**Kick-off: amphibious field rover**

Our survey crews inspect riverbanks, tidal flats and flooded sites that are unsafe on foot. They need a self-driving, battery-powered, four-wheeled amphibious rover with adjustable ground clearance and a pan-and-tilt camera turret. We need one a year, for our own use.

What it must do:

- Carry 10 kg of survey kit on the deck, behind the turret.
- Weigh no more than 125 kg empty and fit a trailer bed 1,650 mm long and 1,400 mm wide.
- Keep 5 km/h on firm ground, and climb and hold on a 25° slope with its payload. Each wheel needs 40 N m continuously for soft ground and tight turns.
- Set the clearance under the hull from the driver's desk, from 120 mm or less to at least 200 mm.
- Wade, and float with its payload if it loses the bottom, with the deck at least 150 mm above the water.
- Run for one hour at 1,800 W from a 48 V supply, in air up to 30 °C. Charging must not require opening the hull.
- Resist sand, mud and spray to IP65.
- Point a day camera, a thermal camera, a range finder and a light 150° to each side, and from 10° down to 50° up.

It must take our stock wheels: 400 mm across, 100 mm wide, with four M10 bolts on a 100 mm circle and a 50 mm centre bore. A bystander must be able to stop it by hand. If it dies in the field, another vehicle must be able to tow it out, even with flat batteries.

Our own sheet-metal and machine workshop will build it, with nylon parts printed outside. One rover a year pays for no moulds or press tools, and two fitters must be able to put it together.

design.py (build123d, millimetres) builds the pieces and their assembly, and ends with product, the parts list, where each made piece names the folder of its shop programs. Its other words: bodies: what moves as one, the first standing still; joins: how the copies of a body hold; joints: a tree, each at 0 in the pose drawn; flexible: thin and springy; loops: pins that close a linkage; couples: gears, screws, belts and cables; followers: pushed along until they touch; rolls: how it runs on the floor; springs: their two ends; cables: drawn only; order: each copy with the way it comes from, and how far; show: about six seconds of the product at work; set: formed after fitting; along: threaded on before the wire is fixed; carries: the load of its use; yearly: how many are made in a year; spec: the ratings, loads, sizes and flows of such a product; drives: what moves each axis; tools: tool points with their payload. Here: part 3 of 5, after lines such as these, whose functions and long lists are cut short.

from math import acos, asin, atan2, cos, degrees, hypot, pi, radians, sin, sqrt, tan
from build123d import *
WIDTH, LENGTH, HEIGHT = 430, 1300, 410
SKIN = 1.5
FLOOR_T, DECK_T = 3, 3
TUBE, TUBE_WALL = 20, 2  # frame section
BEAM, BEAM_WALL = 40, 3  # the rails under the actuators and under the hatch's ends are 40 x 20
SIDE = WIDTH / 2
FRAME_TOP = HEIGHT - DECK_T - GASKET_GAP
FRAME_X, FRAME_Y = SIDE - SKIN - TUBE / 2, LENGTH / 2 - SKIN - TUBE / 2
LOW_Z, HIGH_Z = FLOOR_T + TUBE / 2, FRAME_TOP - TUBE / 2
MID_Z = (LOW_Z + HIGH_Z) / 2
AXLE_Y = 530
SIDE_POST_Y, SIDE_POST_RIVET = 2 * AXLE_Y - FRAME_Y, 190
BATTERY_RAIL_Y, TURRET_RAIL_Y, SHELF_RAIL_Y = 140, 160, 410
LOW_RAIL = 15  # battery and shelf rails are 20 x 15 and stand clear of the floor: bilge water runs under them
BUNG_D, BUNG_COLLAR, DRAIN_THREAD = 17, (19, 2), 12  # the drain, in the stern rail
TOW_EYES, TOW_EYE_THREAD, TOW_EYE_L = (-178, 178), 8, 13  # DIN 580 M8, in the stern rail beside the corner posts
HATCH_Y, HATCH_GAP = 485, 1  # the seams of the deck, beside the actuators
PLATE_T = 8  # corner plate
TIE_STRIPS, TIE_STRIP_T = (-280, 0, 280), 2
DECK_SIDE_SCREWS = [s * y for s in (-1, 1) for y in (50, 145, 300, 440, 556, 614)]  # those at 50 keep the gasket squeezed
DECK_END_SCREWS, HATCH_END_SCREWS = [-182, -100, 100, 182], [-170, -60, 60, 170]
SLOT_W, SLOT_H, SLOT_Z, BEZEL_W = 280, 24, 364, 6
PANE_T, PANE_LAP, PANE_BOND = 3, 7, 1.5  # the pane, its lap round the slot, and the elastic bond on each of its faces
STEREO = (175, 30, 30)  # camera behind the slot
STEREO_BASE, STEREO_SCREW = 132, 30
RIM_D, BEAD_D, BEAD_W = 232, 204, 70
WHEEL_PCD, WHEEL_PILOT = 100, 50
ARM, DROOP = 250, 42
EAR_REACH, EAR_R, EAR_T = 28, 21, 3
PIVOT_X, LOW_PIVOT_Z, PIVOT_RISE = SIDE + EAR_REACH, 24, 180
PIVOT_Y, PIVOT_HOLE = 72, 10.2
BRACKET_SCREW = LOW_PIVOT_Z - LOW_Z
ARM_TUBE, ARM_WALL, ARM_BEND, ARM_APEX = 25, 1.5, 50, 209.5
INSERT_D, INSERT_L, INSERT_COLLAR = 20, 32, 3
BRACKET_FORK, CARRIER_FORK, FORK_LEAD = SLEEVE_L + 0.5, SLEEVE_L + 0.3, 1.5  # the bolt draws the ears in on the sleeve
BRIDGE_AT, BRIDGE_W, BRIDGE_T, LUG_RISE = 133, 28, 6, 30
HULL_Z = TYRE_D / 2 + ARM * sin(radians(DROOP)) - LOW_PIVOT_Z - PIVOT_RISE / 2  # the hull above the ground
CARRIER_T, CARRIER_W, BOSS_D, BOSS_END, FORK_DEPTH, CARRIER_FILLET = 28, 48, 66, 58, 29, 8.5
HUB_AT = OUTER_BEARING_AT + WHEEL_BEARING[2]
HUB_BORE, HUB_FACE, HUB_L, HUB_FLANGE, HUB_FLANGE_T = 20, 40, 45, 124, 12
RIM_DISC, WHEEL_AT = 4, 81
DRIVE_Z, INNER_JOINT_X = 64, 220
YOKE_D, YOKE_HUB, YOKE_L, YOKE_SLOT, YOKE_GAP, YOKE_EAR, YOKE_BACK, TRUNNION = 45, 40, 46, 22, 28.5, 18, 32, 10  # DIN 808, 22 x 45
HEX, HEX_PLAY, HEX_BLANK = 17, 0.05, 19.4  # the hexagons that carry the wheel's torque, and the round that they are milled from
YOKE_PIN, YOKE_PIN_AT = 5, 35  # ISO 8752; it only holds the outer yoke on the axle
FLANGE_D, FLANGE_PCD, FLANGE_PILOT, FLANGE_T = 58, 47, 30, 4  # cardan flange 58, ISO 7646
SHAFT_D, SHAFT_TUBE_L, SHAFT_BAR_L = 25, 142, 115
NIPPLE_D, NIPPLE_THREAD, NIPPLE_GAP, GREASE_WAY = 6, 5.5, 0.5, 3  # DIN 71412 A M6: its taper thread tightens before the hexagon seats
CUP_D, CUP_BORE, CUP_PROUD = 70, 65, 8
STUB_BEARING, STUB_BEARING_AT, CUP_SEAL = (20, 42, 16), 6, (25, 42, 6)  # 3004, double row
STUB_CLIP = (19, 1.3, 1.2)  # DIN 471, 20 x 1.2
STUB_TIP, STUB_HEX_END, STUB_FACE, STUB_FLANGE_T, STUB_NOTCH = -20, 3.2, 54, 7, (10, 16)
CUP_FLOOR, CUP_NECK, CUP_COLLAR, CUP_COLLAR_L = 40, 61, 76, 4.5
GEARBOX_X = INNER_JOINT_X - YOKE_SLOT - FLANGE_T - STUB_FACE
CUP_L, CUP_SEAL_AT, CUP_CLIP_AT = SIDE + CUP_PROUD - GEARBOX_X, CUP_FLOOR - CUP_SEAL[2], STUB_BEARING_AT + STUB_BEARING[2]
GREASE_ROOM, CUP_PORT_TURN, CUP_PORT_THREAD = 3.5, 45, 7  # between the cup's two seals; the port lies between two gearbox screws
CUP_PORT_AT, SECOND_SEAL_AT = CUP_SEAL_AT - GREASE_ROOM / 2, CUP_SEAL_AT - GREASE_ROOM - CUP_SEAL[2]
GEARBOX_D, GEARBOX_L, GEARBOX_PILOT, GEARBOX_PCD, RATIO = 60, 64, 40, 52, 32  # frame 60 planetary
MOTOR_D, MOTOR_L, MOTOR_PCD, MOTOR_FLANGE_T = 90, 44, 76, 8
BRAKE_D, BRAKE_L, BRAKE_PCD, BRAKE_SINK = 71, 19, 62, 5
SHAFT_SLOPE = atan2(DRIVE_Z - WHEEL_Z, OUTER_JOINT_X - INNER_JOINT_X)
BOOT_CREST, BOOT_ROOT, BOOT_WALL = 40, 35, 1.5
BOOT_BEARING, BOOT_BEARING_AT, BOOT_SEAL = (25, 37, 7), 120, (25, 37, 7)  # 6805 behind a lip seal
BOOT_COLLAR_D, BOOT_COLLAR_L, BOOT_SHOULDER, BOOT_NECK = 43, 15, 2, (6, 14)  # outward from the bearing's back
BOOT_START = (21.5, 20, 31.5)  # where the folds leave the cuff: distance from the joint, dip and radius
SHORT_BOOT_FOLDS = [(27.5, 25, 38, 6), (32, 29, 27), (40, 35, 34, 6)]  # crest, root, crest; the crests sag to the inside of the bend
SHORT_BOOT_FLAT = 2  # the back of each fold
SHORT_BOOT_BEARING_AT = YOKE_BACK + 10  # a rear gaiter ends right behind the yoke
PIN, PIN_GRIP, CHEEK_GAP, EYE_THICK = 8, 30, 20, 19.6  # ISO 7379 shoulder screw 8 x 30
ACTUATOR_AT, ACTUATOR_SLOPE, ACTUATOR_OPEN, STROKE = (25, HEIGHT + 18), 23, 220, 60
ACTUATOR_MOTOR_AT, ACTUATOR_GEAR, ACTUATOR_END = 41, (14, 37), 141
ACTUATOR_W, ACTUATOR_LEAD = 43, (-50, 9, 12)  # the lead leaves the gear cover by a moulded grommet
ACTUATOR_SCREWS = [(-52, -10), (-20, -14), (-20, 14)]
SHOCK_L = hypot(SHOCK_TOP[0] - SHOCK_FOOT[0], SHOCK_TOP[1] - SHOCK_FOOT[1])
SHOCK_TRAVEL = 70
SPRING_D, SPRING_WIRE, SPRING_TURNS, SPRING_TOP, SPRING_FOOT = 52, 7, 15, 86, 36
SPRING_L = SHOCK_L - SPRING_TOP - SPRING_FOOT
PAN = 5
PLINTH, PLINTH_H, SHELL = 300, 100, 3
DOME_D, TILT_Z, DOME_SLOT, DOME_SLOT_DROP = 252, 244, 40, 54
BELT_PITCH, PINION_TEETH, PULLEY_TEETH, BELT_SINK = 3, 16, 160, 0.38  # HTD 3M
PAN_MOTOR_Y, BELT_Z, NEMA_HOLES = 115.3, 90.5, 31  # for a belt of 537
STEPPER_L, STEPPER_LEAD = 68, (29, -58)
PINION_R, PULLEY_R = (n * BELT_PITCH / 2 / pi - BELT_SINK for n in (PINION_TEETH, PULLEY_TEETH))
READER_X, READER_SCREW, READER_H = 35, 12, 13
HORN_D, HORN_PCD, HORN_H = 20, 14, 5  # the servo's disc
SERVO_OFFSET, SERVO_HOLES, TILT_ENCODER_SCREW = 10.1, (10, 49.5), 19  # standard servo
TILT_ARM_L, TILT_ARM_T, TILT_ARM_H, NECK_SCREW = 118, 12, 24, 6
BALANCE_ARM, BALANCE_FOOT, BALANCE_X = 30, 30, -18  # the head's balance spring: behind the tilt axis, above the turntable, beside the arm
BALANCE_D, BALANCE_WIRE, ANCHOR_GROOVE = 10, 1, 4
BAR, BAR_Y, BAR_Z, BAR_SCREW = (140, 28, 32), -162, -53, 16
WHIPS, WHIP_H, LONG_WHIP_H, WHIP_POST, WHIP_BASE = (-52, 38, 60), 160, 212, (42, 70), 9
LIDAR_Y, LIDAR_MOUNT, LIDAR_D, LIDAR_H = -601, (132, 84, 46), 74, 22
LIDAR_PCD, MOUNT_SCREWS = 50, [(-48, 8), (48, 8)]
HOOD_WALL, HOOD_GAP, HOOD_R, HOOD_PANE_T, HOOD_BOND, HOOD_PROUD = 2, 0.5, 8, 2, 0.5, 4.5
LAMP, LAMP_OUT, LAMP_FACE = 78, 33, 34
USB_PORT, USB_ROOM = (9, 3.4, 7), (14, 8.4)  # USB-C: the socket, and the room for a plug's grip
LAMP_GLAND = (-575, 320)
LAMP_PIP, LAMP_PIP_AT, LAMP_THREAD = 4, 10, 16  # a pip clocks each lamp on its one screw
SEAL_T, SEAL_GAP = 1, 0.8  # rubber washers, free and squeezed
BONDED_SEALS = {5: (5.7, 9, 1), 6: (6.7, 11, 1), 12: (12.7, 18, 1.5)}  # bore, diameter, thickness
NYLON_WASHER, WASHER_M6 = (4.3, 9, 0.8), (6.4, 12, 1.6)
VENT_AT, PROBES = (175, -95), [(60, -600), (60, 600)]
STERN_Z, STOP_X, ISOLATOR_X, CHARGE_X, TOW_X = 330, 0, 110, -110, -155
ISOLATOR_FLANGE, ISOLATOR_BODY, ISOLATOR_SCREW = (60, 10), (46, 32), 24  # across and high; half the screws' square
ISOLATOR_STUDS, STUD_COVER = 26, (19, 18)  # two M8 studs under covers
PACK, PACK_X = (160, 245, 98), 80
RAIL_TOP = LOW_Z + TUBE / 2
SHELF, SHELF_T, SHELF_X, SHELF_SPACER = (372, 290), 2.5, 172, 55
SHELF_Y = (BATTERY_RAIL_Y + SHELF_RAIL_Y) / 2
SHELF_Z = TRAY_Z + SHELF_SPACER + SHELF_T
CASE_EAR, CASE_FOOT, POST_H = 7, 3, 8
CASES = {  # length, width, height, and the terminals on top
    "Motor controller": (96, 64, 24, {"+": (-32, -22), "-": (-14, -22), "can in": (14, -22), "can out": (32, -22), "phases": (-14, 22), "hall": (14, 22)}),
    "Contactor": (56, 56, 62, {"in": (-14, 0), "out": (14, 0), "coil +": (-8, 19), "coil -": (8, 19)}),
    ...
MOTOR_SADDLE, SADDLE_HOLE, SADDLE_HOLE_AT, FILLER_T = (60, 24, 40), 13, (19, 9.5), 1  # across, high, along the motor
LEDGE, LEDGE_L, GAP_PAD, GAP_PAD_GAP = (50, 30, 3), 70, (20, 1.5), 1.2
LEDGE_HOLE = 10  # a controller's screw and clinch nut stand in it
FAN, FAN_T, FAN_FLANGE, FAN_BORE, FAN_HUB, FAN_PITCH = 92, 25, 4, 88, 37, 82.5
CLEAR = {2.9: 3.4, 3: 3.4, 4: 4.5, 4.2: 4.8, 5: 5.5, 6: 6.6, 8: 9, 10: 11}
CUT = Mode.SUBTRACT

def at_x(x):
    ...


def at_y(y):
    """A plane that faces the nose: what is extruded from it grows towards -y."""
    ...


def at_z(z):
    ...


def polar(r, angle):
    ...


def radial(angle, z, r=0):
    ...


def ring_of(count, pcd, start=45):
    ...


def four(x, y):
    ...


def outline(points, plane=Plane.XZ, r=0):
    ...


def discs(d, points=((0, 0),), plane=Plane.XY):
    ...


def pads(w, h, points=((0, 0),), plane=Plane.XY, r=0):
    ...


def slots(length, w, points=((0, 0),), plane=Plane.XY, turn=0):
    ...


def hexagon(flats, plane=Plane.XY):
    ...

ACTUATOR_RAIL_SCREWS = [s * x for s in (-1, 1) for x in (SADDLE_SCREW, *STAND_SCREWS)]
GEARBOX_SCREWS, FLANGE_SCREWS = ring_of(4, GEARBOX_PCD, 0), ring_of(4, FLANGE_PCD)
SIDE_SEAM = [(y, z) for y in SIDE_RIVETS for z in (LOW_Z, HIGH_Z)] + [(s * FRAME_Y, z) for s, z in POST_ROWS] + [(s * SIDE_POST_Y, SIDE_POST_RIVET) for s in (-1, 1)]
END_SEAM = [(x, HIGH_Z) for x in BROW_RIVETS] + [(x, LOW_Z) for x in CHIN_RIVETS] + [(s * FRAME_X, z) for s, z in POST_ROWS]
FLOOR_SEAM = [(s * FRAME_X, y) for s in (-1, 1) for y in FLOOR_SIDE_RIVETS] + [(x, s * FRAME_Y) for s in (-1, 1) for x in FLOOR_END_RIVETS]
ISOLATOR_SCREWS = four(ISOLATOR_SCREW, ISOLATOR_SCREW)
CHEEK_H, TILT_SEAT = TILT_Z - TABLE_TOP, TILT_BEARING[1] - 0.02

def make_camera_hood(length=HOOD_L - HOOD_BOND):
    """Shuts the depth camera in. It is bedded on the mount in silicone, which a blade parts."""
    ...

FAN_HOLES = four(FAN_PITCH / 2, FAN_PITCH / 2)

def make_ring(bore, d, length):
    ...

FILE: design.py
def make_rim():
    lip, bead, w, back = RIM_D / 2, BEAD_D / 2, BEAD_W / 2, HUB_AT + HUB_FACE - WHEEL_AT
    inside = [(bead - 16, 14), (bead - 3, 20), (bead - 3, w + 1), (bead - 1, w + 3), (lip - 3, w + 3), (lip - 2, w + 6), (lip, w + 6), (lip, w), (bead, w), (bead, 18), (bead - 13, 12)]
    with BuildPart() as rim:
        revolve(outline([(WHEEL_PILOT / 2, back), (68, back), (bead - 16, 1), *[(r, -z) for r, z in inside], *inside[::-1], (bead - 16, 5), (69, back + RIM_DISC),
                         (WHEEL_PILOT / 2, back + RIM_DISC)]))
        extrude(discs(CLEAR[10], ring_of(4, WHEEL_PCD)), w, mode=CUT)
        extrude(discs(8, plane=Plane((bead - 15, 0, 10), z_dir=(-1, 0, 1.5))), 26)  # valve
    return rim.part


def yoke(along, length, back=YOKE_HUB):
    """The fork of a universal joint; its pins run along x or y, and it tapers to the diameter back."""
    plane, across = (Plane.YZ, Plane.XZ) if along == "x" else (Plane.XZ, Plane.YZ)
    with BuildPart() as body:
        revolve(outline([(0, -YOKE_EAR), (YOKE_D / 2, -YOKE_EAR), (YOKE_D / 2, YOKE_SLOT + 1), (YOKE_HUB / 2, YOKE_SLOT + 6), (back / 2, length), (0, length)]))
        with BuildSketch(plane):
            Rectangle(2 * YOKE_D, 2 * YOKE_SLOT)
            with Locations((0, YOKE_SLOT)):
                SlotCenterToCenter(2 * YOKE_SLOT, YOKE_EAR, rotation=90, mode=CUT)
        extrude(amount=YOKE_D, both=True, mode=CUT)
        extrude(pads(YOKE_GAP, 2 * YOKE_SLOT, plane=across), YOKE_D, both=True, mode=CUT)
        extrude(discs(TRUNNION, plane=plane), YOKE_D, both=True, mode=CUT)
    return body.part


def make_flange_yoke():
    face = YOKE_SLOT + FLANGE_T
    with BuildPart() as body:
        add(yoke("y", YOKE_L))
        split(bisect_by=at_z(face), keep=Keep.BOTTOM)
        extrude(discs(FLANGE_D, plane=at_z(YOKE_SLOT)), FLANGE_T)
        extrude(discs(FLANGE_PILOT, plane=at_z(face)), -1.7, mode=CUT)
        extrude(discs(CLEAR[5], FLANGE_SCREWS, at_z(face)), -FLANGE_T, mode=CUT)
    return body.part


def make_end_yoke():
    with BuildPart() as body:
        add(yoke("y", YOKE_L))
        extrude(hexagon(HEX), YOKE_L, mode=CUT)
        extrude(discs(YOKE_PIN, [(0, YOKE_PIN_AT)], Plane.XZ), YOKE_D, both=True, mode=CUT)
    return body.part


def make_tube_yoke():
    with BuildPart() as body:
        add(yoke("x", YOKE_BACK, SHAFT_D))
        extrude(discs(SHAFT_D, plane=at_z(YOKE_BACK)), SHAFT_TUBE_L - YOKE_BACK)
        extrude(hexagon(HEX + 0.1, at_z(36)), SHAFT_TUBE_L, mode=CUT)
    return body.part


def make_sliding_yoke():
    with BuildPart() as body:
        add(yoke("x", YOKE_BACK, SHAFT_D))
        extrude(hexagon(HEX, at_z(YOKE_BACK)), SHAFT_BAR_L)
    return body.part


def make_cross():
    with BuildPart() as cross:
        extrude(pads(13, 13, r=0.5), 6.5, both=True)
        for plane in (Plane.YZ, Plane.XZ):
            extrude(discs(TRUNNION - 0.06, plane=plane), YOKE_D / 2 - 1, both=True)
            extrude(discs(TRUNNION + 1.5, plane=plane), YOKE_GAP / 2 - 0.05, both=True)
    return cross.part


def down_shaft(distance, angle, sag=0):
    """A plane across a line that dips from the inner joint's centre."""
    x, z = polar(1, -angle)
    return Plane((distance * x + sag * z, 0, distance * z - sag * x), x_dir=(0, 1, 0), z_dir=(x, 0, z))


def make_gaiter_cuff():
    """The gaiter's fixed end, on the cup's rim; the origin is the inner joint's centre."""
    back, rim, bore = SIDE - INNER_JOINT_X + 0.5, SIDE + CUP_PROUD - INNER_JOINT_X, CUP_D / 2 - 0.02
    inner, outer = hypot(rim, bore), hypot(rim, bore + BOOT_WALL)
    with BuildPart() as cuff:
        with BuildSketch():
            with BuildLine():
                Polyline((rim, bore), (back, bore), (back, bore + BOOT_WALL), (rim, bore + BOOT_WALL))
                ThreePointArc((rim, bore + BOOT_WALL), polar(outer, 45), polar(outer, 20))
                Line(polar(outer, 20), polar(inner, 20))
                ThreePointArc(polar(inner, 20), polar(inner, 45), (rim, bore))
            make_face()
        revolve(axis=Axis.X)
        extrude(discs(53, plane=down_shaft(15, 15)), 30, mode=CUT)
    return cuff.part

def bellows(outside, inside, bearing_at):
    """Its neck is clamped on a collar, in which the shaft turns."""
    slope, seat, neck = degrees(SHAFT_SLOPE), BOOT_COLLAR_D / 2, [bearing_at + z for z in BOOT_NECK]
    outside = [BOOT_START, *outside] + [(at, slope, seat + BOOT_WALL - 0.02) for at in neck]
    inside = [(at, angle, r - BOOT_WALL, *sag) for at, angle, r, *sag in (BOOT_START, *inside)] + [(at, slope, seat - 0.4) for at in neck]  # the neck is stretched over the collar
    with BuildPart() as gaiter:
        for rings, mode in ((outside, Mode.ADD), (inside, CUT)):
            loft([discs(2 * r, plane=down_shaft(at, angle, *sag)).face() for at, angle, r, *sag in rings], ruled=True, mode=mode)
    return gaiter.part


def make_gaiter():
    folds = [(27, 26, BOOT_CREST - 2), (33, 33, BOOT_ROOT)]
    folds += [(40 + 5 * k, degrees(SHAFT_SLOPE), BOOT_ROOT if k % 2 else BOOT_CREST) for k in range(16)]
    return bellows(folds, folds, BOOT_BEARING_AT)


def make_short_gaiter():
    """Shuts a rear cup, with its seals and the greased inner joint, against sand and water, and leaves the shaft bare"""
    def flat(at, *ring):
        return [(at + s * SHORT_BOOT_FLAT / 2, *ring) for s in (-1, 1)]

    first, root, second = SHORT_BOOT_FOLDS
    return bellows([*flat(*first), root, *flat(*second)], [flat(*BOOT_START)[1], first, *flat(*root), second], SHORT_BOOT_BEARING_AT)


def make_band(seat):
    return make_ring(seat + 2 * BOOT_WALL, seat + 2 * BOOT_WALL + 1.4, 6)


MOTOR_BACK, HOLLOW_SHAFT = -GEARBOX_L - MOTOR_L, 25


def make_gearbox():
    flange, bore = MOTOR_FLANGE_T - GEARBOX_L, HOLLOW_SHAFT / 2 + 0.1
    with BuildPart() as case:
        revolve(outline([(bore, 3), (GEARBOX_PILOT / 2 - 0.02, 3), (GEARBOX_PILOT / 2 - 0.02, 0), (GEARBOX_D / 2, 0), (GEARBOX_D / 2, flange), (MOTOR_D / 2, flange),
                         (MOTOR_D / 2, -GEARBOX_L), (15, -GEARBOX_L), (15, 6 - GEARBOX_L), (8.05, 6 - GEARBOX_L), (8.05, 12 - GEARBOX_L), (22, 12 - GEARBOX_L), (22, -18), (bore, -18)]))
        extrude(discs(5, GEARBOX_SCREWS), -10, mode=CUT)
        extrude(discs(CLEAR[4], ring_of(4, MOTOR_PCD), at_z(flange)), -MOTOR_FLANGE_T, mode=CUT)
    return case.part


def make_gearbox_shaft():
    with BuildPart() as shaft:
        extrude(discs(HOLLOW_SHAFT, plane=at_z(-18.1)), 21)
        extrude(discs(42, plane=at_z(-18.1)), -20)  # planet carrier
        extrude(discs(16.2, plane=at_z(-38.1)), 10, mode=CUT)
        extrude(hexagon(HEX, at_z(STUB_TIP - 2)), GEARBOX_L, mode=CUT)
    return shaft.part


def make_gearbox_input():
    """The sun gear, with a socket for the motor's D shaft."""
    with BuildPart() as sun:
        extrude(discs(16, plane=at_z(5 - GEARBOX_L)), GEARBOX_L - 5 - 28.2)
        extrude(discs(20, plane=at_z(12.1 - GEARBOX_L)), 4)
        with BuildSketch(at_z(-GEARBOX_L)):
            Circle(5)
            split(bisect_by=Plane.YZ.offset(4), keep=Keep.BOTTOM)
        extrude(amount=22, mode=CUT)
    return sun.part


def make_motor_stator():
    with BuildPart() as case:
        revolve(outline([(5.1, 3 - GEARBOX_L), (14.98, 3 - GEARBOX_L), (14.98, -GEARBOX_L), (MOTOR_D / 2, -GEARBOX_L), (MOTOR_D / 2, MOTOR_BACK + 2), (MOTOR_D / 2 - 2, MOTOR_BACK),
                         (5.1, MOTOR_BACK), (5.1, MOTOR_BACK + 9), (27, MOTOR_BACK + 9), (27, -GEARBOX_L - 7), (5.1, -GEARBOX_L - 7)]))
        extrude(discs(4, ring_of(4, MOTOR_PCD), at_z(-GEARBOX_L)), -10, mode=CUT)
        extrude(discs(4, ring_of(3, BRAKE_PCD, 60), at_z(MOTOR_BACK)), 10, mode=CUT)
        extrude(pads(32, 18, [(0, MOTOR_BACK + MOTOR_L / 2)], at_x(MOTOR_D / 2 - 4), r=3), 12)  # socket for phases and Hall sensors
    return case.part


def make_motor_rotor():
    with BuildPart() as rotor:
        extrude(discs(10, plane=at_z(MOTOR_BACK - 12)), 12 + MOTOR_L + 20)
        extrude(discs(53, plane=at_z(MOTOR_BACK + 9.1)), MOTOR_L - 16.2)
        extrude(pads(4, 10, [(6, 0)], at_z(4 - GEARBOX_L)), 16, mode=CUT)
        extrude(pads(4, 10, [(6, 0)], at_z(MOTOR_BACK - 12)), 11.9, mode=CUT)
    return rotor.part


def make_brake_body():
    with BuildPart() as body:
        revolve(outline([(27, 0), (BRAKE_D / 2, 0), (BRAKE_D / 2, BRAKE_L - 1), (BRAKE_D / 2 - 1, BRAKE_L), (10, BRAKE_L), (10, 5.7), (27, 5.7)]))
        extrude(discs(4.3, ring_of(3, BRAKE_PCD, 60)), BRAKE_L, mode=CUT)
        extrude(discs(7.5, ring_of(3, BRAKE_PCD, 60), at_z(BRAKE_L)), -BRAKE_SINK, mode=CUT)
    return body.part


def make_brake_disc():
    with BuildPart() as disc:
        extrude(discs(52, plane=at_z(0.1)), 5.5)
        extrude(discs(18, plane=at_z(0.1)), 13)
        with BuildSketch():
            Circle(5)
            split(bisect_by=Plane.YZ.offset(4), keep=Keep.BOTTOM)
        extrude(amount=14, mode=CUT)
    return disc.part


def make_shock_body():
    """Top eye, spring cap and damper tube; z runs down to the foot."""
    with BuildPart() as body:
        revolve(outline([(0, 9), (8, 9), (8, 18), (12, 20), (12, 26), (20, 28), (24, 40), (SPRING_D / 2, 56), (SPRING_D / 2, SPRING_TOP), (15, SPRING_TOP), (15, 192), (13, 194),
                         (5.05, 194), (5.05, 188), (12, 188), (12, 60), (0, 60)]))
        extrude(discs(22, plane=Plane.XZ), EYE_THICK / 2, both=True)
        extrude(discs(PIN, plane=Plane.XZ), PIN_GRIP, both=True, mode=CUT)
    return body.part


def make_shock_rod():
    """Clevis, spring seat, bump stop, rod and piston."""
    seat, stop = SHOCK_L - SPRING_FOOT, 194 + SHOCK_TRAVEL
    with BuildPart() as rod:
        revolve(outline([(0, 176), (11.9, 176), (11.9, 188), (5, 188), (5, stop), (12, stop), (15, seat), (SPRING_D / 2 - 2, seat), (SPRING_D / 2 - 2, seat + 4), (14, seat + 10), (0, seat + 10)]))
        extrude(pads(24, SPRING_FOOT - 8, [(0, SHOCK_L - SPRING_FOOT / 2 + 4)], Plane.XZ), PIN_GRIP / 2, both=True)
        extrude(discs(24, [(0, SHOCK_L)], Plane.XZ), PIN_GRIP / 2, both=True)
        extrude(pads(40, BRIDGE_T + 0.4, plane=at_z(SHOCK_L - 17)), 40, mode=CUT)
        extrude(discs(PIN, [(0, SHOCK_L)], Plane.XZ), PIN_GRIP, both=True, mode=CUT)
    return rod.part


def make_shock_spring():
    with BuildPart() as spring:
        with BuildLine():
            coil = Helix((SPRING_L - SPRING_WIRE) / SPRING_TURNS, SPRING_L - SPRING_WIRE, (SPRING_D - SPRING_WIRE) / 2, center=(0, 0, SPRING_WIRE / 2))
        sweep(discs(SPRING_WIRE, plane=Plane(coil @ 0, z_dir=coil % 0)), coil, is_frenet=True)
    return spring.part


def make_actuator_housing():
    (low, high), middle = ACTUATOR_GEAR, [(-ACTUATOR_MOTOR_AT / 2, 0)]
    with BuildPart() as housing:
        extrude(slots(ACTUATOR_MOTOR_AT, ACTUATOR_W, middle, at_z(low)), high - low)
        fillet(housing.edges().group_by(Axis.Z)[0], 3)
        with BuildSketch(at_z(low + 8)), Locations(*middle):
            SlotCenterToCenter(ACTUATOR_MOTOR_AT, ACTUATOR_W + 2)
            SlotCenterToCenter(ACTUATOR_MOTOR_AT, ACTUATOR_W - 1.6, mode=CUT)
        extrude(amount=1, mode=CUT)  # the gear cover's seam
        for d, depth, mode in ((7, 2, CUT), (5.6, 2, Mode.ADD)):
            extrude(discs(d, ACTUATOR_SCREWS, at_z(low)), depth, mode=mode)  # its sunk screw heads
        extrude(discs(9, [ACTUATOR_LEAD[:2]], at_z(ACTUATOR_LEAD[2])), low - ACTUATOR_LEAD[2])
        extrude(slots(low, 18, [(0, low / 2)], Plane.XZ, turn=90), EYE_THICK / 2, both=True)
        extrude(pads(36, 32, plane=at_z(high), r=6), ACTUATOR_END - high)
        extrude(pads(3, 2, [(x, y) for x in (-7, 0, 7) for y in (-16, 16)], at_z(high)), ACTUATOR_END - high, mode=CUT)  # flutes between the tube's ribs
        extrude(pads(38, 34, plane=at_z(ACTUATOR_END), r=7), -4)  # end cap
        extrude(discs(19.2, plane=at_z(high)), ACTUATOR_END, mode=CUT)
        extrude(discs(PIN, plane=Plane.XZ), PIN_GRIP, both=True, mode=CUT)
    return housing.part


def make_actuator_motor():
    return make_ring(0, 40, ACTUATOR_END - ACTUATOR_GEAR[1])


def make_actuator_cap():
    with BuildPart() as cap:
        revolve(outline([(0, 0), (20, 0), (20, 3), (18, 5), (8, 5), (6, 8), (0, 8)]))
    return cap.part


def make_actuator_rod():
    """The origin is its pin."""
    with BuildPart() as rod:
        extrude(discs(19, plane=at_z(10)), ACTUATOR_GEAR[1] + STROKE - ACTUATOR_OPEN - 10)
        chamfer(rod.edges().group_by(Axis.Z)[-1], 2)
        extrude(discs(PIN, plane=Plane.XZ), PIN_GRIP, both=True, mode=CUT)
    return rod.part


# ---------------------------------------------------------------- bought: turret drives
def make_stepper():
    with BuildPart() as motor:
        extrude(pads(42.3, 42.3), -STEPPER_L)
        chamfer(motor.edges().filter_by(Axis.Z), 4)
        extrude(discs(22), 2)
        extrude(discs(10, [(0, STEPPER_LEAD[1])], Plane.YZ), STEPPER_LEAD[0])  # the lead is moulded in
        extrude(discs(5.1, plane=at_z(2)), -52, mode=CUT)
        extrude(discs(25.5, plane=at_z(-10)), -36, mode=CUT)
        extrude(discs(3, four(NEMA_HOLES / 2, NEMA_HOLES / 2)), -4.5, mode=CUT)
    return motor.part


def make_stepper_rotor():
    with BuildPart() as rotor:
        extrude(discs(5, plane=at_z(-49)), 73)
        extrude(discs(25, plane=at_z(-10.1)), -35.8)
        extrude(pads(2, 5, [(3, 0)], at_z(4)), 20, mode=CUT)
    return rotor.part


def make_pan_pinion():
    """The belt's middle is at z = 0."""
    with BuildPart() as pinion:
        extrude(discs(2 * PINION_R), 5.2, both=True)
        extrude(discs(1.9, ring_of(PINION_TEETH, 2 * PINION_R - 0.6)), 5.2, both=True, mode=CUT)
        for z in (-6.4, 5.2):
            extrude(discs(18, plane=at_z(z)), 1.2)
        extrude(discs(12, plane=at_z(-6.4)), -7)
        extrude(discs(5), 14, both=True, mode=CUT)
        extrude(discs(3, [(0, -10)], Plane.YZ), 7, mode=CUT)
    return pinion.part


def make_pan_belt():
    lean = degrees(asin((PULLEY_R - PINION_R) / PAN_MOTOR_Y))

    def loop(grow):
        (x0, y0), (x1, y1) = polar(PULLEY_R + grow, lean), polar(PINION_R + grow, lean)
        with BuildSketch() as sketch:
            with BuildLine():
                ThreePointArc((-x0, y0), (0, -PULLEY_R - grow), (x0, y0))
                ThreePointArc((x1, PAN_MOTOR_Y + y1), (0, PAN_MOTOR_Y + PINION_R + grow), (-x1, PAN_MOTOR_Y + y1))
                for s in (-1, 1):
                    Line((s * x0, y0), (s * x1, PAN_MOTOR_Y + y1))
            make_face()
        return sketch.sketch

    with BuildPart() as belt:
        extrude(loop(1.2), 4.5, both=True)
        extrude(loop(0), 4.5, both=True, mode=CUT)
    return belt.part


SERVO_COLLAR, SPLINE_D, SPLINE_FLAT, SPLINE_L = 11.6, 5.9, 5, 3.8
HORN_Z = SERVO_COLLAR + 0.4


def make_servo():
    """The ears' underside is at z = 0, the output at the origin, the longer end at -y."""
    middle = [(0, -SERVO_OFFSET)]
    with BuildPart() as case:
        extrude(pads(20, 40.4, middle, at_z(-26.7), r=1), 36.7)
        extrude(pads(19, 54.5, middle), 2.5)
        extrude(discs(13), SERVO_COLLAR)
        extrude(discs(SPLINE_D + 0.1), SERVO_COLLAR, mode=CUT)
        extrude(discs(CLEAR[3], [(x, y - SERVO_OFFSET) for x, y in four(SERVO_HOLES[0] / 2, SERVO_HOLES[1] / 2)]), 2.5, mode=CUT)
    return case.part


def make_servo_output():
    with BuildPart() as output:
        extrude(discs(SPLINE_D, plane=at_z(0.1)), SERVO_COLLAR + SPLINE_L - 0.1)
        extrude(pads(2, SPLINE_D, [(s * (SPLINE_FLAT / 2 + 1), 0) for s in (-1, 1)], at_z(SERVO_COLLAR)), SPLINE_L, mode=CUT)
        extrude(discs(3, plane=at_z(SERVO_COLLAR + SPLINE_L)), -7, mode=CUT)
    return output.part


def make_servo_horn():
    with BuildPart() as horn:
        extrude(discs(9), HORN_H)
        extrude(discs(HORN_D, plane=at_z(HORN_H)), -3.5)
        with BuildSketch():
            Circle(SPLINE_D / 2)
            Rectangle(SPLINE_FLAT, 2 * SPLINE_D, mode=Mode.INTERSECT)
        extrude(amount=SERVO_COLLAR + SPLINE_L - HORN_Z, mode=CUT)
        extrude(discs(3.2), HORN_H, mode=CUT)
        extrude(discs(3, ring_of(4, HORN_PCD)), HORN_H, mode=CUT)
    return horn.part


ANCHOR_L = -BALANCE_X - TILT_ARM_T / 2
BALANCE_L = hypot(BALANCE_ARM, CHEEK_H - BALANCE_FOOT)


def make_spring_anchor():
    r, groove = 3, ANCHOR_GROOVE / 2
    with BuildPart() as anchor:
        revolve(outline([(0, -8), (1.6, -8), (2, -7.6), (2, 0), (r, 0), (r, ANCHOR_L - 0.7), (groove, ANCHOR_L - 0.7), (groove, ANCHOR_L + 0.7), (r, ANCHOR_L + 0.7),
                         (r, ANCHOR_L + 2), (0, ANCHOR_L + 2)]))
        extrude(hexagon(7), 3)
    return anchor.part


def make_balance_spring():
    """From one anchor's centre to the other's."""
    r = (BALANCE_D - BALANCE_WIRE) / 2
    eye = r - (BALANCE_WIRE + ANCHOR_GROOVE) / 2
    with BuildPart() as spring:
        extrude(discs(BALANCE_D, plane=at_z(eye + r - BALANCE_WIRE)), BALANCE_L - 2 * (eye + r - BALANCE_WIRE))
        extrude(discs(BALANCE_D - 2 * BALANCE_WIRE, plane=at_z(eye + r + BALANCE_WIRE)), BALANCE_L - 2 * (eye + r + BALANCE_WIRE), mode=CUT)
        with Locations(*[Plane((0, 0, z), z_dir=(0, 1, 0)) for z in (eye, BALANCE_L - eye)]):
            Torus(r, BALANCE_WIRE / 2)
        extrude(discs(2 * BALANCE_WIRE, [(0, s * 2 * BALANCE_WIRE) for s in (-1, 1)], at_z(eye + r - BALANCE_WIRE)), BALANCE_L - 2 * (eye + r - BALANCE_WIRE), mode=CUT)
    return spring.part


def make_tilt_encoder():
    with BuildPart() as sensor:
        extrude(slots(2 * TILT_ENCODER_SCREW, 10), 4)
        extrude(discs(28), 8)
        extrude(discs(14), 3, mode=CUT)
        extrude(discs(CLEAR[3], [(-TILT_ENCODER_SCREW, 0), (TILT_ENCODER_SCREW, 0)]), 4, mode=CUT)
    return sensor.part


def make_pan_reader():
    with BuildPart() as reader:
        extrude(pads(18, 32, r=2), READER_H)
        extrude(discs(CLEAR[3], [(0, -READER_SCREW), (0, READER_SCREW)]), READER_H, mode=CUT)
    return reader.part


# ---------------------------------------------------------------- bought: sensors, lamps and electrics
def make_camera(d, size, port=None):
    """A module behind the sensor face; its lens barrel points along z."""
    with BuildPart() as camera:
        extrude(pads(size, size, r=2), -22)
        extrude(discs(d), SHELL + 2)
        revolve(outline([(0, SHELL + 1), (0.1 * d, SHELL + 1), (0.24 * d, SHELL + 0.5), (0.36 * d, SHELL - 0.5), (0.42 * d, SHELL + 2), (0, SHELL + 2)]), mode=CUT)
        if port:
            extrude(pads(USB_PORT[1], USB_PORT[0], [port], at_z(-22), r=1), USB_PORT[2], mode=CUT)
    return camera.part


def make_bar_camera(size, lenses, screw):
    """Its back is at y = 0."""
    with BuildPart() as camera:
        extrude(pads(size[0], size[2], plane=Plane.XZ, r=size[2] / 3), size[1])
        extrude(discs(size[2] / 2 + 2, [(x, 0) for x in lenses], at_y(-size[1])), -1.5, mode=CUT)
        extrude(discs(3, [(-screw, 0), (screw, 0)], Plane.XZ), 7, mode=CUT)
        extrude(pads(*USB_PORT[:2], plane=Plane.XZ, r=1), USB_PORT[2], mode=CUT)
    return camera.part


def make_lidar():
    with BuildPart() as lidar:
        r = LIDAR_D / 2
        revolve(outline([(0, 0), (r, 0), (r, 5), (r - 1, 5), (r - 1, 7), (r, 7), (r, LIDAR_H - 3), (r - 3, LIDAR_H), (0, LIDAR_H)]))
        extrude(discs(3, [(-LIDAR_PCD / 2, 0), (LIDAR_PCD / 2, 0)]), 7, mode=CUT)
    return lidar.part


def make_light_bar():
    with BuildPart() as bar:
        extrude(pads(BAR[0], BAR[2], plane=Plane.XZ, r=3), BAR[1])
        extrude(pads(BAR[0] - 8, BAR[2] - 8, plane=at_y(-BAR[1]), r=2), -5, mode=CUT)
        extrude(discs(4, [(-BAR_SCREW, 0), (BAR_SCREW, 0)], Plane.XZ), 9, mode=CUT)
    return bar.part


def reflector(w, h, cells, d):
    """A lens with a dimple for each emitter; it faces -y."""
    with BuildPart() as lens:
        extrude(pads(w, h, plane=Plane.XZ, r=2), 5)
        for x, z in cells:
            with Locations(Plane((x, -4, z), z_dir=(0, -1, 0))):
                Cone(d / 6, d / 2, 3, mode=CUT)
    return lens.part


def make_light_bar_lens():
    return reflector(BAR[0] - 8, BAR[2] - 8, [(21 * (k - 2.5), 0) for k in range(6)], 22)


LAMP_X = LAMP_OUT + LAMP / 2


def make_lamp():
    """A work lamp on a side foot; the origin is the mouth of its thread."""
    with BuildPart() as lamp:
        extrude(pads(LAMP, LAMP, [(LAMP_X, 0)], at_y(-LAMP_FACE), r=6), -14)
        loft([pads(LAMP - 4, LAMP - 4, [(LAMP_X, 0)], at_y(14 - LAMP_FACE), r=6).face(), pads(LAMP - 16, LAMP - 16, [(LAMP_X, 0)], at_y(8), r=6).face()])
        extrude(pads(4, LAMP, [(LAMP_X + s * x, 0) for s in (-1, 1) for x in (8, 16, 24)], at_y(8)), 18, mode=CUT)  # cooling fins
        extrude(pads(LAMP - 6, LAMP - 6, [(LAMP_X, 0)], at_y(-LAMP_FACE), r=2), -5, mode=CUT)
        extrude(pads(26, 24, plane=Plane.YZ, r=5), 4)
        extrude(outline([(2, -6), (LAMP_OUT + 6, -20), (LAMP_OUT + 10, -4), (2, 6)], at_z(-9)), 18)
        extrude(discs(14, plane=Plane.YZ), LAMP_THREAD + 2)
        extrude(discs(6, plane=Plane.YZ), LAMP_THREAD, mode=CUT)
        extrude(discs(LAMP_PIP, [(LAMP_PIP_AT, 0)], Plane.YZ), -1.5)
    return lamp.part


def make_lamp_lens():
    return reflector(LAMP - 6, LAMP - 6, [(17 * (i - 1.5), 17 * (k - 1.5)) for i in range(4) for k in range(4)], 18)


def make_whip(height, base=0):
    """base: the height of the connector that it stands on, if it has one."""
    with BuildPart() as whip:
        revolve(outline([(0, base), (6.5, base), (6.5, base + 22), (5.5, base + 26), (5, 0.55 * height), (3.2, height - 2), (2, height), (0, height)]))
        if not base:
            extrude(discs(6), -9)
    return whip.part


def make_whip_base():
    with BuildPart() as base:
        extrude(hexagon(12), WHIP_BASE)
        extrude(discs(6), -9)
    return base.part


def make_puck(d, height):
    with BuildPart() as puck:
        extrude(discs(d), height)
        fillet(puck.edges().group_by(Axis.Z)[-1], 5)
    return puck.part


def panel_device(front, behind):
    """A device for a 22 mm hole; front is the outline of what stands on its sealing washer."""
    with BuildPart() as device:
        revolve(outline([(0, -behind), (10.5, -behind), (10.5, -13), (11, -13), (11, SEAL_GAP), *[(r, z + SEAL_GAP) for r, z in front]]))
    return device.part


def make_stop_button():
    return panel_device([(14.75, 0), (14.75, 11), (9, 11), (9, 20), (20, 20), (20, 33), (15, 38), (6, 39), (0, 39)], 47)


def make_isolator():
    """Its flange lies on a gasket and is screwed from inside the hull."""
    (flange, thick), (body, deep) = ISOLATOR_FLANGE, ISOLATOR_BODY
    with BuildPart() as switch:
        extrude(pads(flange, flange, plane=at_z(SEAL_GAP), r=5), thick)
        extrude(discs(body, plane=at_z(SEAL_GAP)), -SEAL_GAP - deep)
        extrude(discs(STUD_COVER[0], [(s * ISOLATOR_STUDS / 2, 0) for s in (-1, 1)], at_z(-deep)), -STUD_COVER[1])
        extrude(discs(40, plane=at_z(SEAL_GAP + thick)), 8)
        extrude(pads(48, 9, plane=at_z(SEAL_GAP + thick + 8), r=3), 16)
        extrude(discs(4, ISOLATOR_SCREWS, at_z(SEAL_GAP)), thick - 1.5, mode=CUT)
    return switch.part


def make_isolator_gasket():
    with BuildPart() as gasket:
        extrude(pads(ISOLATOR_FLANGE[0], ISOLATOR_FLANGE[0], r=5), SEAL_T)
        extrude(discs(ISOLATOR_BODY[0]), SEAL_T, mode=CUT)
        extrude(discs(4.2, ISOLATOR_SCREWS), SEAL_T, mode=CUT)
    return gasket.part


def make_capped_socket():
    return panel_device([(15, 0), (15, 4), (13, 4), (13, 16), (11, 18), (0, 18)], 24)


def make_leak_probe():
    with BuildPart() as probe:
        extrude(pads(40, 18, r=3), 8)
    return probe.part


def make_gap_pad():
    with BuildPart() as pad:
        extrude(pads(GAP_PAD[0], LEDGE_L), GAP_PAD[1])
        extrude(discs(LEDGE_HOLE), GAP_PAD[1], mode=CUT)
    return pad.part


def make_window_bond():
    """Cures on spacers to its full thickness, so that the pane can grow and shrink between panel and camera holder"""
    with BuildPart() as bond:
        extrude(pads(SLOT_W + 2 * PANE_LAP, SLOT_H + 2 * PANE_LAP, plane=Plane.XZ, r=3), -PANE_BOND)
        extrude(pads(SLOT_W, SLOT_H, plane=Plane.XZ, r=2), -PANE_BOND, mode=CUT)
    return bond.part


def make_hood_bond():
    return make_camera_hood(HOOD_BOND)


def make_gap_filler():
    w, h, length = MOTOR_SADDLE
    with BuildPart() as filler:
        add(make_ring(MOTOR_D, MOTOR_D + 2 * FILLER_T, length))
        extrude(pads(w, h, [(0, FLOOR_T - DRIVE_Z + h / 2)]), length, mode=Mode.INTERSECT)
    return filler.part


def make_fan_frame():
    """The air leaves towards -z."""
    with BuildPart() as frame:
        for z in (0, FAN_T - FAN_FLANGE):
            extrude(pads(FAN, FAN, plane=at_z(z), r=4), FAN_FLANGE)
        extrude(discs(FAN - 0.4), FAN_T)
        extrude(discs(FAN_BORE), FAN_T, mode=CUT)
        extrude(discs(FAN_HUB), 3)
        for w, h in ((FAN - 2, 4), (4, FAN - 2)):
            extrude(pads(w, h), 3)
        extrude(discs(8), FAN_T - 6)
        extrude(discs(4.3, FAN_HOLES), FAN_T, mode=CUT)
    return frame.part


def make_fan_rotor():
    with BuildPart() as rotor:
        extrude(discs(FAN_HUB, plane=at_z(3.2)), FAN_T - 4)
        for k in range(7):
            extrude(outline([(-8, -7), (8, 5), (8, 7), (-8, -5)], radial(360 * k / 7, FAN_T / 2 + 1, FAN_BORE / 2 - 2)), (FAN_HUB - FAN_BORE) / 2)
        extrude(discs(8.1), FAN_T - 5.9, mode=CUT)
    return rotor.part


PACK_POSTS = {"+": (-45, 105), "-": (45, 105)}


def make_pack():
    with BuildPart() as pack:
        extrude(pads(PACK[0], PACK[1], r=5), PACK[2])
        extrude(discs(14, list(PACK_POSTS.values()), at_z(PACK[2])), POST_H)
    return pack.part


def make_case(name):
    """A boxed unit with two ears, fins if it makes heat, and its terminals on top."""
    length, width, height, posts = CASES[name]
    with BuildPart() as case:
        extrude(pads(length + 4 * CASE_EAR - 2, min(width, 24), r=3), CASE_FOOT)
        extrude(pads(length, width, r=width / 2 - 1 if name == "Contactor" else 3), height)
        if name in ("Motor controller", "Converter", "Computer"):
            extrude(pads(length, 3, [(0, 6 * k) for k in range(-int(width / 22), int(width / 22) + 1)], at_z(height)), -7, mode=CUT)
        extrude(discs(9, list(posts.values()), at_z(height)), POST_H)
        extrude(discs(CLEAR[4], [(s * (length / 2 + CASE_EAR), 0) for s in (-1, 1)]), CASE_FOOT, mode=CUT)
    return case.part


# ---------------------------------------------------------------- where everything goes
X, Y, Z = Vector(1, 0, 0), Vector(0, 1, 0), Vector(0, 0, 1)
HULL = Pos(0, 0, HULL_Z)
DECK = HULL * Pos(0, 0, HEIGHT)
TURRET = DECK * Rot(0, 0, PAN)
TILT = TURRET * Pos(0, 0, TILT_Z)
CORNERS = {"front left": (1, -1), "front right": (-1, -1), "rear left": (1, 1), "rear right": (-1, 1)}
SHELVES = {e: HULL * Pos(0, e * SHELF_Y, SHELF_Z) * Rot(0, 0, 90 - 90 * e) for e in (-1, 1)}

PLACES, BODIES = {}, {"hull": []}
JOINS, JOINTS, LOOPS, COUPLES, FOLLOWERS, SPRINGS, DRIVES, CABLES = [], [], [], [], [], [], [], []
STAGES = {stage: [] for stage in ("frame", "plates", "top", "skin", "drives", "fittings", "corners", "decks", "height", "plugs", "wheels", "inside", "hatch")}


def aim(at, z=Z, x=None):
    return Location(Plane(at, x_dir=x, z_dir=z))


def spot(frame, *at):
    return (frame * Pos(*at)).position


def way(frame, direction):
    return spot(frame, Vector(direction)) - frame.position


def listed(vector):
    return [round(v, 4) for v in vector]


def fit(name, body, frame, *places):
    """Places copies of a piece on a body, and gives their names."""
    known = PLACES.setdefault(name, [])
    names = [f"{name}-{len(known) + k + 1}" for k in range(len(places) or 1)]
    known += [frame * place for place in places] or [frame]
    BODIES.setdefault(body, []).extend(names)
    return names


def put(names, direction=None, travel=0, frame=HULL):
    return {"put": names, **({"from": listed(way(frame, direction)), "travel": travel} if travel else {})}


def carry(names, *moves, frame=HULL):
    return {"put": names, "path": [listed(way(frame, move)) for move in moves]}


def group(name, *steps):
    return {"group": name, "steps": list(steps)}


def join(kind, these, those):
    JOINS.extend([a, b, kind] for a, b in zip(these, those * len(these) if len(those) == 1 else those))


def wet(names, on):
    """Pieces that go on wet with polyurethane sealant, so that no water follows a rivet or screw into the hull."""
    join("glue", on * len(names) if len(on) == 1 else on, names)  # a seal, not a fastening
    return names


def joint(name, on, moves, frame, at, axis, kind="hinge", **more):
    JOINTS.append({"name": name, "type": kind, "on": on, "moves": moves, "at": listed(spot(frame, at)), "axis": listed(way(frame, axis)), **more})


def loop(a, b, frame, at, axis):
    LOOPS.append({"between": [a, b], "at": listed(spot(frame, at)), "axis": listed(way(frame, axis))})


def bearings(name, outer_body, inner_body, frame, *places):
    """Each bearing as its two rings. Seats are drawn at their nominal size: k5 on the shaft, H7 in the housing."""
    return [list(pair) for pair in zip(fit(f"{name} outer ring", outer_body, frame, *places), fit(f"{name} inner ring", inner_body, frame, *places))]


def lay_frame():
    turn = {1: Rot(0, 0, 0), -1: Rot(0, 0, 180)}
    low = fit("Bottom longeron", "hull", HULL, *[Pos(s * FRAME_X, 0, LOW_Z) * turn[s] for s in (1, -1)])
    high = fit("Top longeron", "hull", HULL, *[Pos(s * FRAME_X, 0, HIGH_Z) * turn[s] for s in (1, -1)])
    posts = fit("Corner post", "hull", HULL, *[Pos(s * FRAME_X, e * FRAME_Y, MID_Z) * Rot(0, 0, a) for (s, e), a in zip(CORNERS.values(), (0, 270, 90, 180))])
    sides = fit("Side post", "hull", HULL, *[Pos(s * FRAME_X, e * SIDE_POST_Y, MID_Z) * turn[s] for s, e in CORNERS.values()])
    rails = {name: fit(name, "hull", HULL, *[Pos(0, e * y, z) * turn[-e] for e in (-1, 1)])
             for name, y, z in (("Battery rail", BATTERY_RAIL_Y, RAIL_TOP - LOW_RAIL / 2), ("Shelf rail", SHELF_RAIL_Y, RAIL_TOP - LOW_RAIL / 2),
                                ("Top end rail", FRAME_Y, HIGH_Z), ("Actuator rail", AXLE_Y, FRAME_TOP - BEAM / 2), ("Hatch rail", HATCH_Y, HIGH_Z),
                                ("Turret rail", TURRET_RAIL_Y, HIGH_Z))}
    chin, stern = fit("Bottom end rail", "hull", HULL, Pos(0, -FRAME_Y, LOW_Z)), fit("Stern rail", "hull", HULL, Pos(0, FRAME_Y, LOW_Z) * turn[-1])
    rails["Bottom end rail"], bungs = chin + stern, fit("Drain bung", "hull", HULL, aim((0, FRAME_Y + TUBE / 2, LOW_Z), Y))
    bungs += fit("Tow bung", "hull", HULL, *[aim((x, FRAME_Y + TUBE / 2, LOW_Z), Y) for x in TOW_EYES])
    join("weld", bungs, stern)
    strips = fit("Tie strip", "hull", HULL, *[turn[s] * Pos(FRAME_X - TUBE / 2 - TIE_STRIP_T, y, 0) for y in TIE_STRIPS for s in (1, -1)])
    for pair in (low, high):  # TIG welds, dressed flush where a panel lies on them
        join("weld", posts + sides + strips, pair * 7)
    for names, pair in (("Battery rail", low), ("Shelf rail", low), ("Actuator rail", high), ("Hatch rail", high), ("Turret rail", high)):
        join("weld", rails[names] * 2, [pair[0]] * 2 + [pair[1]] * 2)
    for name in ("Bottom end rail", "Top end rail"):
        join("weld", posts, [rails[name][0]] * 2 + [rails[name][1]] * 2)
    STAGES["frame"] += [put(low[:1]), put(rails["Battery rail"] + rails["Shelf rail"], -X, 40), put(low[1:], -X, 40), put(posts, Z, 420),
                        put(rails["Bottom end rail"], -Z, 40), put(bungs, -Y, 30), put(sides, Z, 400)]
    STAGES["top"] += [put(high, Z, 40), put(rails["Top end rail"] + rails["Actuator rail"] + rails["Hatch rail"] + rails["Turret rail"], Z, 60), put(strips, Z, 420)]

    def nuts(name, z, points, tube):
        names = fit(name, "hull", HULL, *[Pos(x, y, z) for x, y in points])
        join("crimp", names, [tube])  # set with a pulling tool, which bulges the neck behind the wall; the bulge isn't drawn
        return names

    upper, lower = [], []
    for k, s in enumerate((1, -1)):
        upper += nuts("Rivet nut M6", FRAME_TOP, [(s * FRAME_X, y) for y in DECK_SIDE_SCREWS], high[k])
        upper += nuts("Rivet nut M6", FRAME_TOP, [(x, -s * FRAME_Y) for x in DECK_END_SCREWS], rails["Top end rail"][k])
        upper += nuts("Rivet nut M6", FRAME_TOP, [(x, s * (TUBE / 2 - HATCH_Y)) for x in HATCH_END_SCREWS], rails["Hatch rail"][k])
        upper += nuts("Rivet nut M6", FRAME_TOP, [(x, -s * AXLE_Y) for x in ACTUATOR_RAIL_SCREWS], rails["Actuator rail"][k])
        lower += nuts("Rivet nut M5", RAIL_TOP, [(x, -s * BATTERY_RAIL_Y) for x in (-SHELF_X, -PACK_X, PACK_X, SHELF_X)], rails["Battery rail"][k])
        lower += nuts("Rivet nut M5", RAIL_TOP, [(x, -s * SHELF_RAIL_Y) for x in (-SHELF_X, SHELF_X)], rails["Shelf rail"][k])
    STAGES["skin"] += [put(upper, Z, 20), put(lower, Z, 420)]
    return {name: (low[k % 2], posts[k], sides[k], high[k % 2], rails["Bottom end rail"][k // 2], rails["Top end rail"][k // 2]) for k, name in enumerate(CORNERS)}


def through_wall(name, thread, frame, wall, *points, rise=0):
    """Glands or plugs on sealing washers on a wall's outer face, at z = 0 of frame, with their nuts behind it."""
    seals = fit(f"Seal {thread}", "hull", frame, *[Pos(*at) for at in points])
    outer = fit(name, "hull", frame, *[Pos(*at, SEAL_GAP) for at in points])
    inner = fit(f"Gland nut {thread}", "hull", frame, *[aim((*at, -wall), -Z) for at in points])
    return [put(seals, Z, 10, frame), put(outer, Z, 30, frame), carry(inner, way(frame, -Z) * 50, Z * rise) if rise else put(inner, -Z, 15, frame)]

def lay_skin(members):
    """The floor and the four walls are bedded in polyurethane adhesive sealant and riveted."""
    def bed(panel, corners, *which):
        join("glue", sorted({members[corner][k] for corner in CORNERS if corners in corner for k in which}), panel)
        return panel

    steps = STAGES["skin"]
    floor = bed(fit("Floor", "hull", HULL), "", 0, 4)
    probes = fit("Leak probe", "hull", HULL, *[Pos(x, y, FLOOR_T) for x, y in PROBES])
    join("glue", probes, floor)
    steps += [group("floor", put(floor), put(probes, Z, 20)),
              put(["@floor"], -Z, 40), put(wet(fit("Floor rivet", "hull", HULL, *[aim((x, y, 0), -Z) for x, y in FLOOR_SEAM]), floor), -Z, 20)]

    inside = SKIN - LENGTH / 2
    front = bed(fit("Front panel", "hull", HULL, Pos(0, inside, 0)), "front", 1, 4, 5)
    pane = fit("Window", "hull", HULL, Pos(0, inside + PANE_BOND, SLOT_Z))
    bonds = fit("Window bond", "hull", HULL, Pos(0, inside, SLOT_Z), Pos(0, inside + PANE_BOND + PANE_T, SLOT_Z))
    bezel = fit("Bezel", "hull", HULL, Pos(0, -LENGTH / 2, SLOT_Z))
    hood = HULL * Pos(0, inside + PANE_T + 2 * PANE_BOND, SLOT_Z)
    holder, camera = fit("Camera holder", "hull", hood), fit("Stereo camera", "hull", hood, Pos(0, STEREO[1] + 2, 0))
    screws = fit("Camera screw", "hull", hood, *[aim((x, STEREO[1] + 2 + SHELL, 0), Y) for x in (-STEREO_SCREW, STEREO_SCREW)])
    join("glue", bezel, front)
    join("glue", bonds * 2, front + holder + pane * 2)
    steps += [group("nose", put(holder), put(camera, -Y, 50), put(screws, Y, 20), {"put": bonds[1:], "in_place": "poured"}, put(pane, -Y, 20),
                    {"put": bonds[:1], "in_place": "poured"}, put(front, -Y, 20), put(bezel, -Y, 20)), put(["@nose"], -Y, 60)]

    stern = HULL * aim((0, LENGTH / 2, STERN_Z), Y, X)
    devices = [step for name, x in (("Stop button", STOP_X), ("Charge socket", CHARGE_X), ("Tow socket", TOW_X))
               for step in (put(fit("Panel seal", "hull", stern, Pos(x, 0)), Y, 10), put(fit(name, "hull", stern, Pos(x, 0)), Y, 60),
                            put(fit("Panel ring", "hull", stern, aim((x, 0, -SKIN), -Z)), -Y, 60))]
    switch, drain = stern * Pos(ISOLATOR_X, 0), HULL * aim((0, LENGTH / 2, LOW_Z), Y)
    devices += [put(fit("Isolator gasket", "hull", switch), Y, 10), put(fit("Isolator", "hull", switch), Y, 60),
                put(fit("Isolator screw", "hull", switch, *[aim((x, y, -SKIN), -Z) for x, y in ISOLATOR_SCREWS]), -Y, 60)]
    rear = bed(fit("Rear panel", "hull", HULL, Pos(0, LENGTH / 2, 0)), "rear", 1, 4, 5)
    steps += [group("stern", put(rear), *devices), put(["@stern"], Y, 70), put(fit("Drain seal", "hull", drain), Y, 10),
              put(fit("Drain plug", "hull", drain, Pos(0, 0, BONDED_SEALS[DRAIN_THREAD][2])), Y, 20),
              put(wet(fit("Tow eye", "hull", HULL, *[aim((x, LENGTH / 2, LOW_Z), Y, X) for x in TOW_EYES]), rear), Y, 20)]
    for s, panel in ((-1, front), (1, rear)):
        steps += [put(wet(fit("Panel rivet", "hull", HULL, *[aim((x, s * LENGTH / 2, z), Y * s) for x, z in END_SEAM]), panel), Y * s, 20)]
    for s, hand in ((1, "left"), (-1, "right")):
        panel = bed(fit("Side panel", "hull", HULL, Pos(s * (SIDE - SKIN / 2) - SKIN / 2, 0, 0)), hand, 0, 1, 2, 3)
        steps += [put(panel, X * s, 30), put(wet(fit("Panel rivet", "hull", HULL, *[aim((s * SIDE, y, z), X * s) for y, z in SIDE_SEAM]), panel), X * s, 20),
                  *through_wall("Gland M12", "M12", HULL * aim((s * SIDE, *LAMP_GLAND), X * s), SKIN, (0, 0), rise=120)]


def wall_of(corner):
    return [f"Side panel-{1 + (CORNERS[corner][0] < 0)}"]


def lay_drive(name, frame, members):
    """Corner plate, cup, stub shaft and braked gearmotor."""
    (s, e), output = CORNERS[name], f"{name} output"
    gearbox = frame * aim((GEARBOX_X, 0, DRIVE_Z), X, Z)
    clocked = gearbox * Rot(0, 0, CUP_PORT_TURN * (s * e - 1))  # the grease nipple looks up at the hatch
    port = clocked * Location(radial(CUP_PORT_TURN, CUP_PORT_AT, CUP_D / 2 + NIPPLE_GAP))
    plate, cup = fit("Corner plate", "hull", frame, Pos(SIDE - SKIN - PLATE_T, 0, 0)), fit("Drive cup", "hull", clocked)
    join("weld", [*members[:4], *cup], plate)
    join("glue", plate, wall_of(name))
    STAGES["plates"] += [group(f"{name} plate", put(plate), put(cup, -X, 30, frame)), put([f"@{name} plate"], X, 90, frame)]

    (rings,), stub = bearings("Stub bearing", "hull", output, gearbox, Pos(0, 0, STUB_BEARING_AT)), fit("Stub shaft", output, gearbox)
    seals, clip = fit("Cup seal", "hull", gearbox, Pos(0, 0, SECOND_SEAL_AT), Pos(0, 0, CUP_SEAL_AT)), fit("Cup circlip", "hull", gearbox, Pos(0, 0, CUP_CLIP_AT))
    keeper = fit("Stub circlip", output, gearbox, Pos(0, 0, STUB_BEARING_AT - STUB_CLIP[2]))
    join("press", [rings[0], *seals], cup)
    join("press", rings[1:], stub)
    join("snap", clip + keeper, cup + stub)  # set in their grooves with pliers

    case, stator = fit("Gearbox", "hull", gearbox), fit("Motor stator", "hull", gearbox)
    shaft, sun, rotor = fit("Gearbox shaft", output, gearbox), fit("Gearbox input", f"{name} rotor", gearbox), fit("Motor rotor", f"{name} rotor", gearbox)
    join("press", sun, rotor)  # the gearbox's own clamp hub grips the motor's D shaft
    back = gearbox * Pos(0, 0, MOTOR_BACK) * Rot(180, 0, 0)
    unit = [put(case + shaft + sun), put(stator + rotor, -Z, 30, gearbox),
            put(fit("Motor screw", "hull", gearbox, *[Pos(x, y, MOTOR_FLANGE_T - GEARBOX_L) for x, y in ring_of(4, MOTOR_PCD)]), Z, 100, gearbox),
            put(fit("Brake", "hull", back) + fit("Brake disc", f"{name} rotor", back), Z, 40, back),
            put(fit("Brake screw", "hull", back, *[Pos(x, y, BRAKE_L - BRAKE_SINK) for x, y in ring_of(3, BRAKE_PCD, 60)]), Z, 50, back)]
    under = gearbox * Pos(0, 0, MOTOR_BACK + MOTOR_L - MOTOR_SADDLE[2]) * Rot(0, 0, -90)
    saddle, filler = fit("Motor saddle", "hull", under), fit("Gap filler", "hull", under)
    join("glue", filler + saddle, saddle + ["Floor-1"])  # heat-conducting epoxy on the floor's bare metal; the filler is squeezed in once the gearbox is tight
    inward, hatch = way(frame, -X), (Z * 150, Y * -e * 190, Z * 300)
    STAGES["drives"] += [put(rings, X, 90, frame), put(clip, X, 70, frame), put(seals, X, 70, frame), put(stub, X, 110, frame), carry(keeper, inward * 32, *hatch),
                         carry(fit("Grease nipple", "hull", port), way(port, Z) * 110, Z * 300),
                         carry(saddle, *hatch), group(f"{name} gearmotor", *unit), carry([f"@{name} gearmotor"], inward * 24, *hatch),
                         put(fit("Bonded seal M5", "hull", gearbox, *[Pos(x, y, CUP_FLOOR) for x, y in GEARBOX_SCREWS]), X, 80, frame),
                         put(fit("Gearbox screw", "hull", gearbox, *[Pos(x, y, CUP_FLOOR + BONDED_SEALS[5][2]) for x, y in GEARBOX_SCREWS]), X, 90, frame),
                         {"put": filler, "in_place": "poured"}]
    joint(f"{name} drive", "hull", output, gearbox, (0, 0, STUB_BEARING_AT + STUB_BEARING[2] / 2), Z * s)
    joint(f"{name} rotor", "hull", f"{name} rotor", gearbox, (0, 0, -GEARBOX_L), Z * s)
    COUPLES.append({"follows": f"{name} rotor", "drive": f"{name} drive", "ratio": RATIO, "between": sun + shaft, "unit": True})
    DRIVES.append({"joint": f"{name} drive", "by": stator + rotor, "rated": 40, "peak": 64, "speed": 505, "brake": True})  # 1.4 N m x 32 x 0.9, at 2700 rpm
    return gearbox, cup


def pivots(name, frame, body, width, *places):
    """Sleeve, bolt and nut of bushed pivots; each place has z along the bolt, towards its head."""
    sleeves = fit("Pivot sleeve", body, frame, *places)
    bolts = fit(f"{name} bolt", body, frame, *[place * Pos(0, 0, width / 2) for place in places])
    nuts = fit("Locknut M10", body, frame, *[place * aim((0, 0, -width / 2), -Z) for place in places])
    return sleeves, [step for bolt, nut, place in zip(bolts, nuts, places) for step in (put([bolt], Z, width + 18, frame * place), put([nut], -Z, 25, frame * place))]


def lay_wishbone(name, frame, level):
    """One arm with its brackets; gives the steps that bolt it to the carrier."""
    z, body = LOW_PIVOT_Z + (PIVOT_RISE if level == "upper" else 0), f"{name} {level} arm"
    arm = frame * Pos(PIVOT_X, 0, z) * Rot(0, DROOP, 0)
    eyes, tip = [aim((0, s * PIVOT_Y, 0), Y * -s) for s in (-1, 1)], aim((ARM, 0, 0), Y, X)
    holes = [(y, z + dz) for y, dz in four(PIVOT_Y, BRACKET_SCREW)]
    tapped, low = [aim((SIDE + EAR_T, y, h), X) for y, h in holes if h > RAIL_TOP], [(y, h) for y, h in holes if h < RAIL_TOP]
    brackets = wet(fit("Pivot bracket", "hull", frame, *[Pos(PIVOT_X, s * PIVOT_Y, z) for s in (-1, 1)]), wall_of(name))
    STAGES["fittings"] += [put(brackets, X, 30, frame), put(wet(fit("Bracket screw", "hull", frame, *tapped), sorted(brackets * (len(tapped) // 2), key=brackets.index)), X, 60, frame)]
    if low:
        back = FRAME_X - TUBE / 2
        STAGES["fittings"] += [put(fit("Crush sleeve", "hull", frame, *[aim((back, y, h), X) for y, h in low]), -X, 25, frame),
                               put(wet(fit("Longeron screw", "hull", frame, *[aim((SIDE + EAR_T, y, h), X) for y, h in low]), brackets), X, 80, frame),
                               put(fit("Washer M6", "hull", frame, *[aim((back, y, h), -X) for y, h in low]), -X, 15, frame),
                               put(fit("Locknut M6", "hull", frame, *[aim((back - WASHER_M6[2], y, h), -X) for y, h in low]), -X, 15, frame)]

    tube, rings = fit("Arm tube", body, arm), fit("Arm eye", body, arm, *eyes)
    insert = fit("Arm insert", body, arm, aim((ARM_APEX + ARM_TUBE / 2, 0, 0), X))
    join("weld", rings + insert, tube)  # TIG welds, in a jig
    steps = [put(tube), put(rings, -X, 40, arm), put(insert, X, 40, arm)]
    if level == "upper":
        bridge = fit("Bridge", body, arm, Pos(BRIDGE_AT, 0, -BRIDGE_T / 2))
        lug = fit("Shock lug", body, arm, aim((BRIDGE_AT, BRIDGE_T / 2, LUG_RISE), -Y, X))
        join("weld", tube + lug, bridge)
        steps += [put(bridge, -X, 150, arm), put(lug, Z, 30, arm)]
    end = fit("Rod end", body, arm, tip)
    bushes = fit("Floating bush", body, arm, eyes[0]) + fit("Pivot bush", body, arm, eyes[1]) + fit("Rod end bush", body, arm, tip)
    join("press", bushes, rings + end)
    collar_top = ARM_APEX + ARM_TUBE / 2 + INSERT_COLLAR
    outer_nut, inner_nut = (fit("Jam nut", body, arm, aim((x, 0, 0), X * s)) for x, s in ((collar_top, 1), (collar_top - INSERT_L, -1)))
    sleeves, bolting = pivots("Pivot", arm, "hull", BRACKET_FORK + 2 * EAR_T, *eyes)
    sleeve, to_carrier = pivots("Carrier", arm, f"{name} carrier", CARRIER_W, tip)
    steps += [group(f"{body} end", put(end), put(outer_nut, -X, 60, arm)), put([f"@{body} end"], X, 70, arm), carry(inner_nut, -X * 15, Z * 40, frame=arm),
              put(bushes, Y, 40, arm), put(sleeves + sleeve, Y, 40, arm)]
    STAGES["corners"] += [group(body, *steps), put([f"@{body}"], X, 60, frame), *bolting]
    return to_carrier
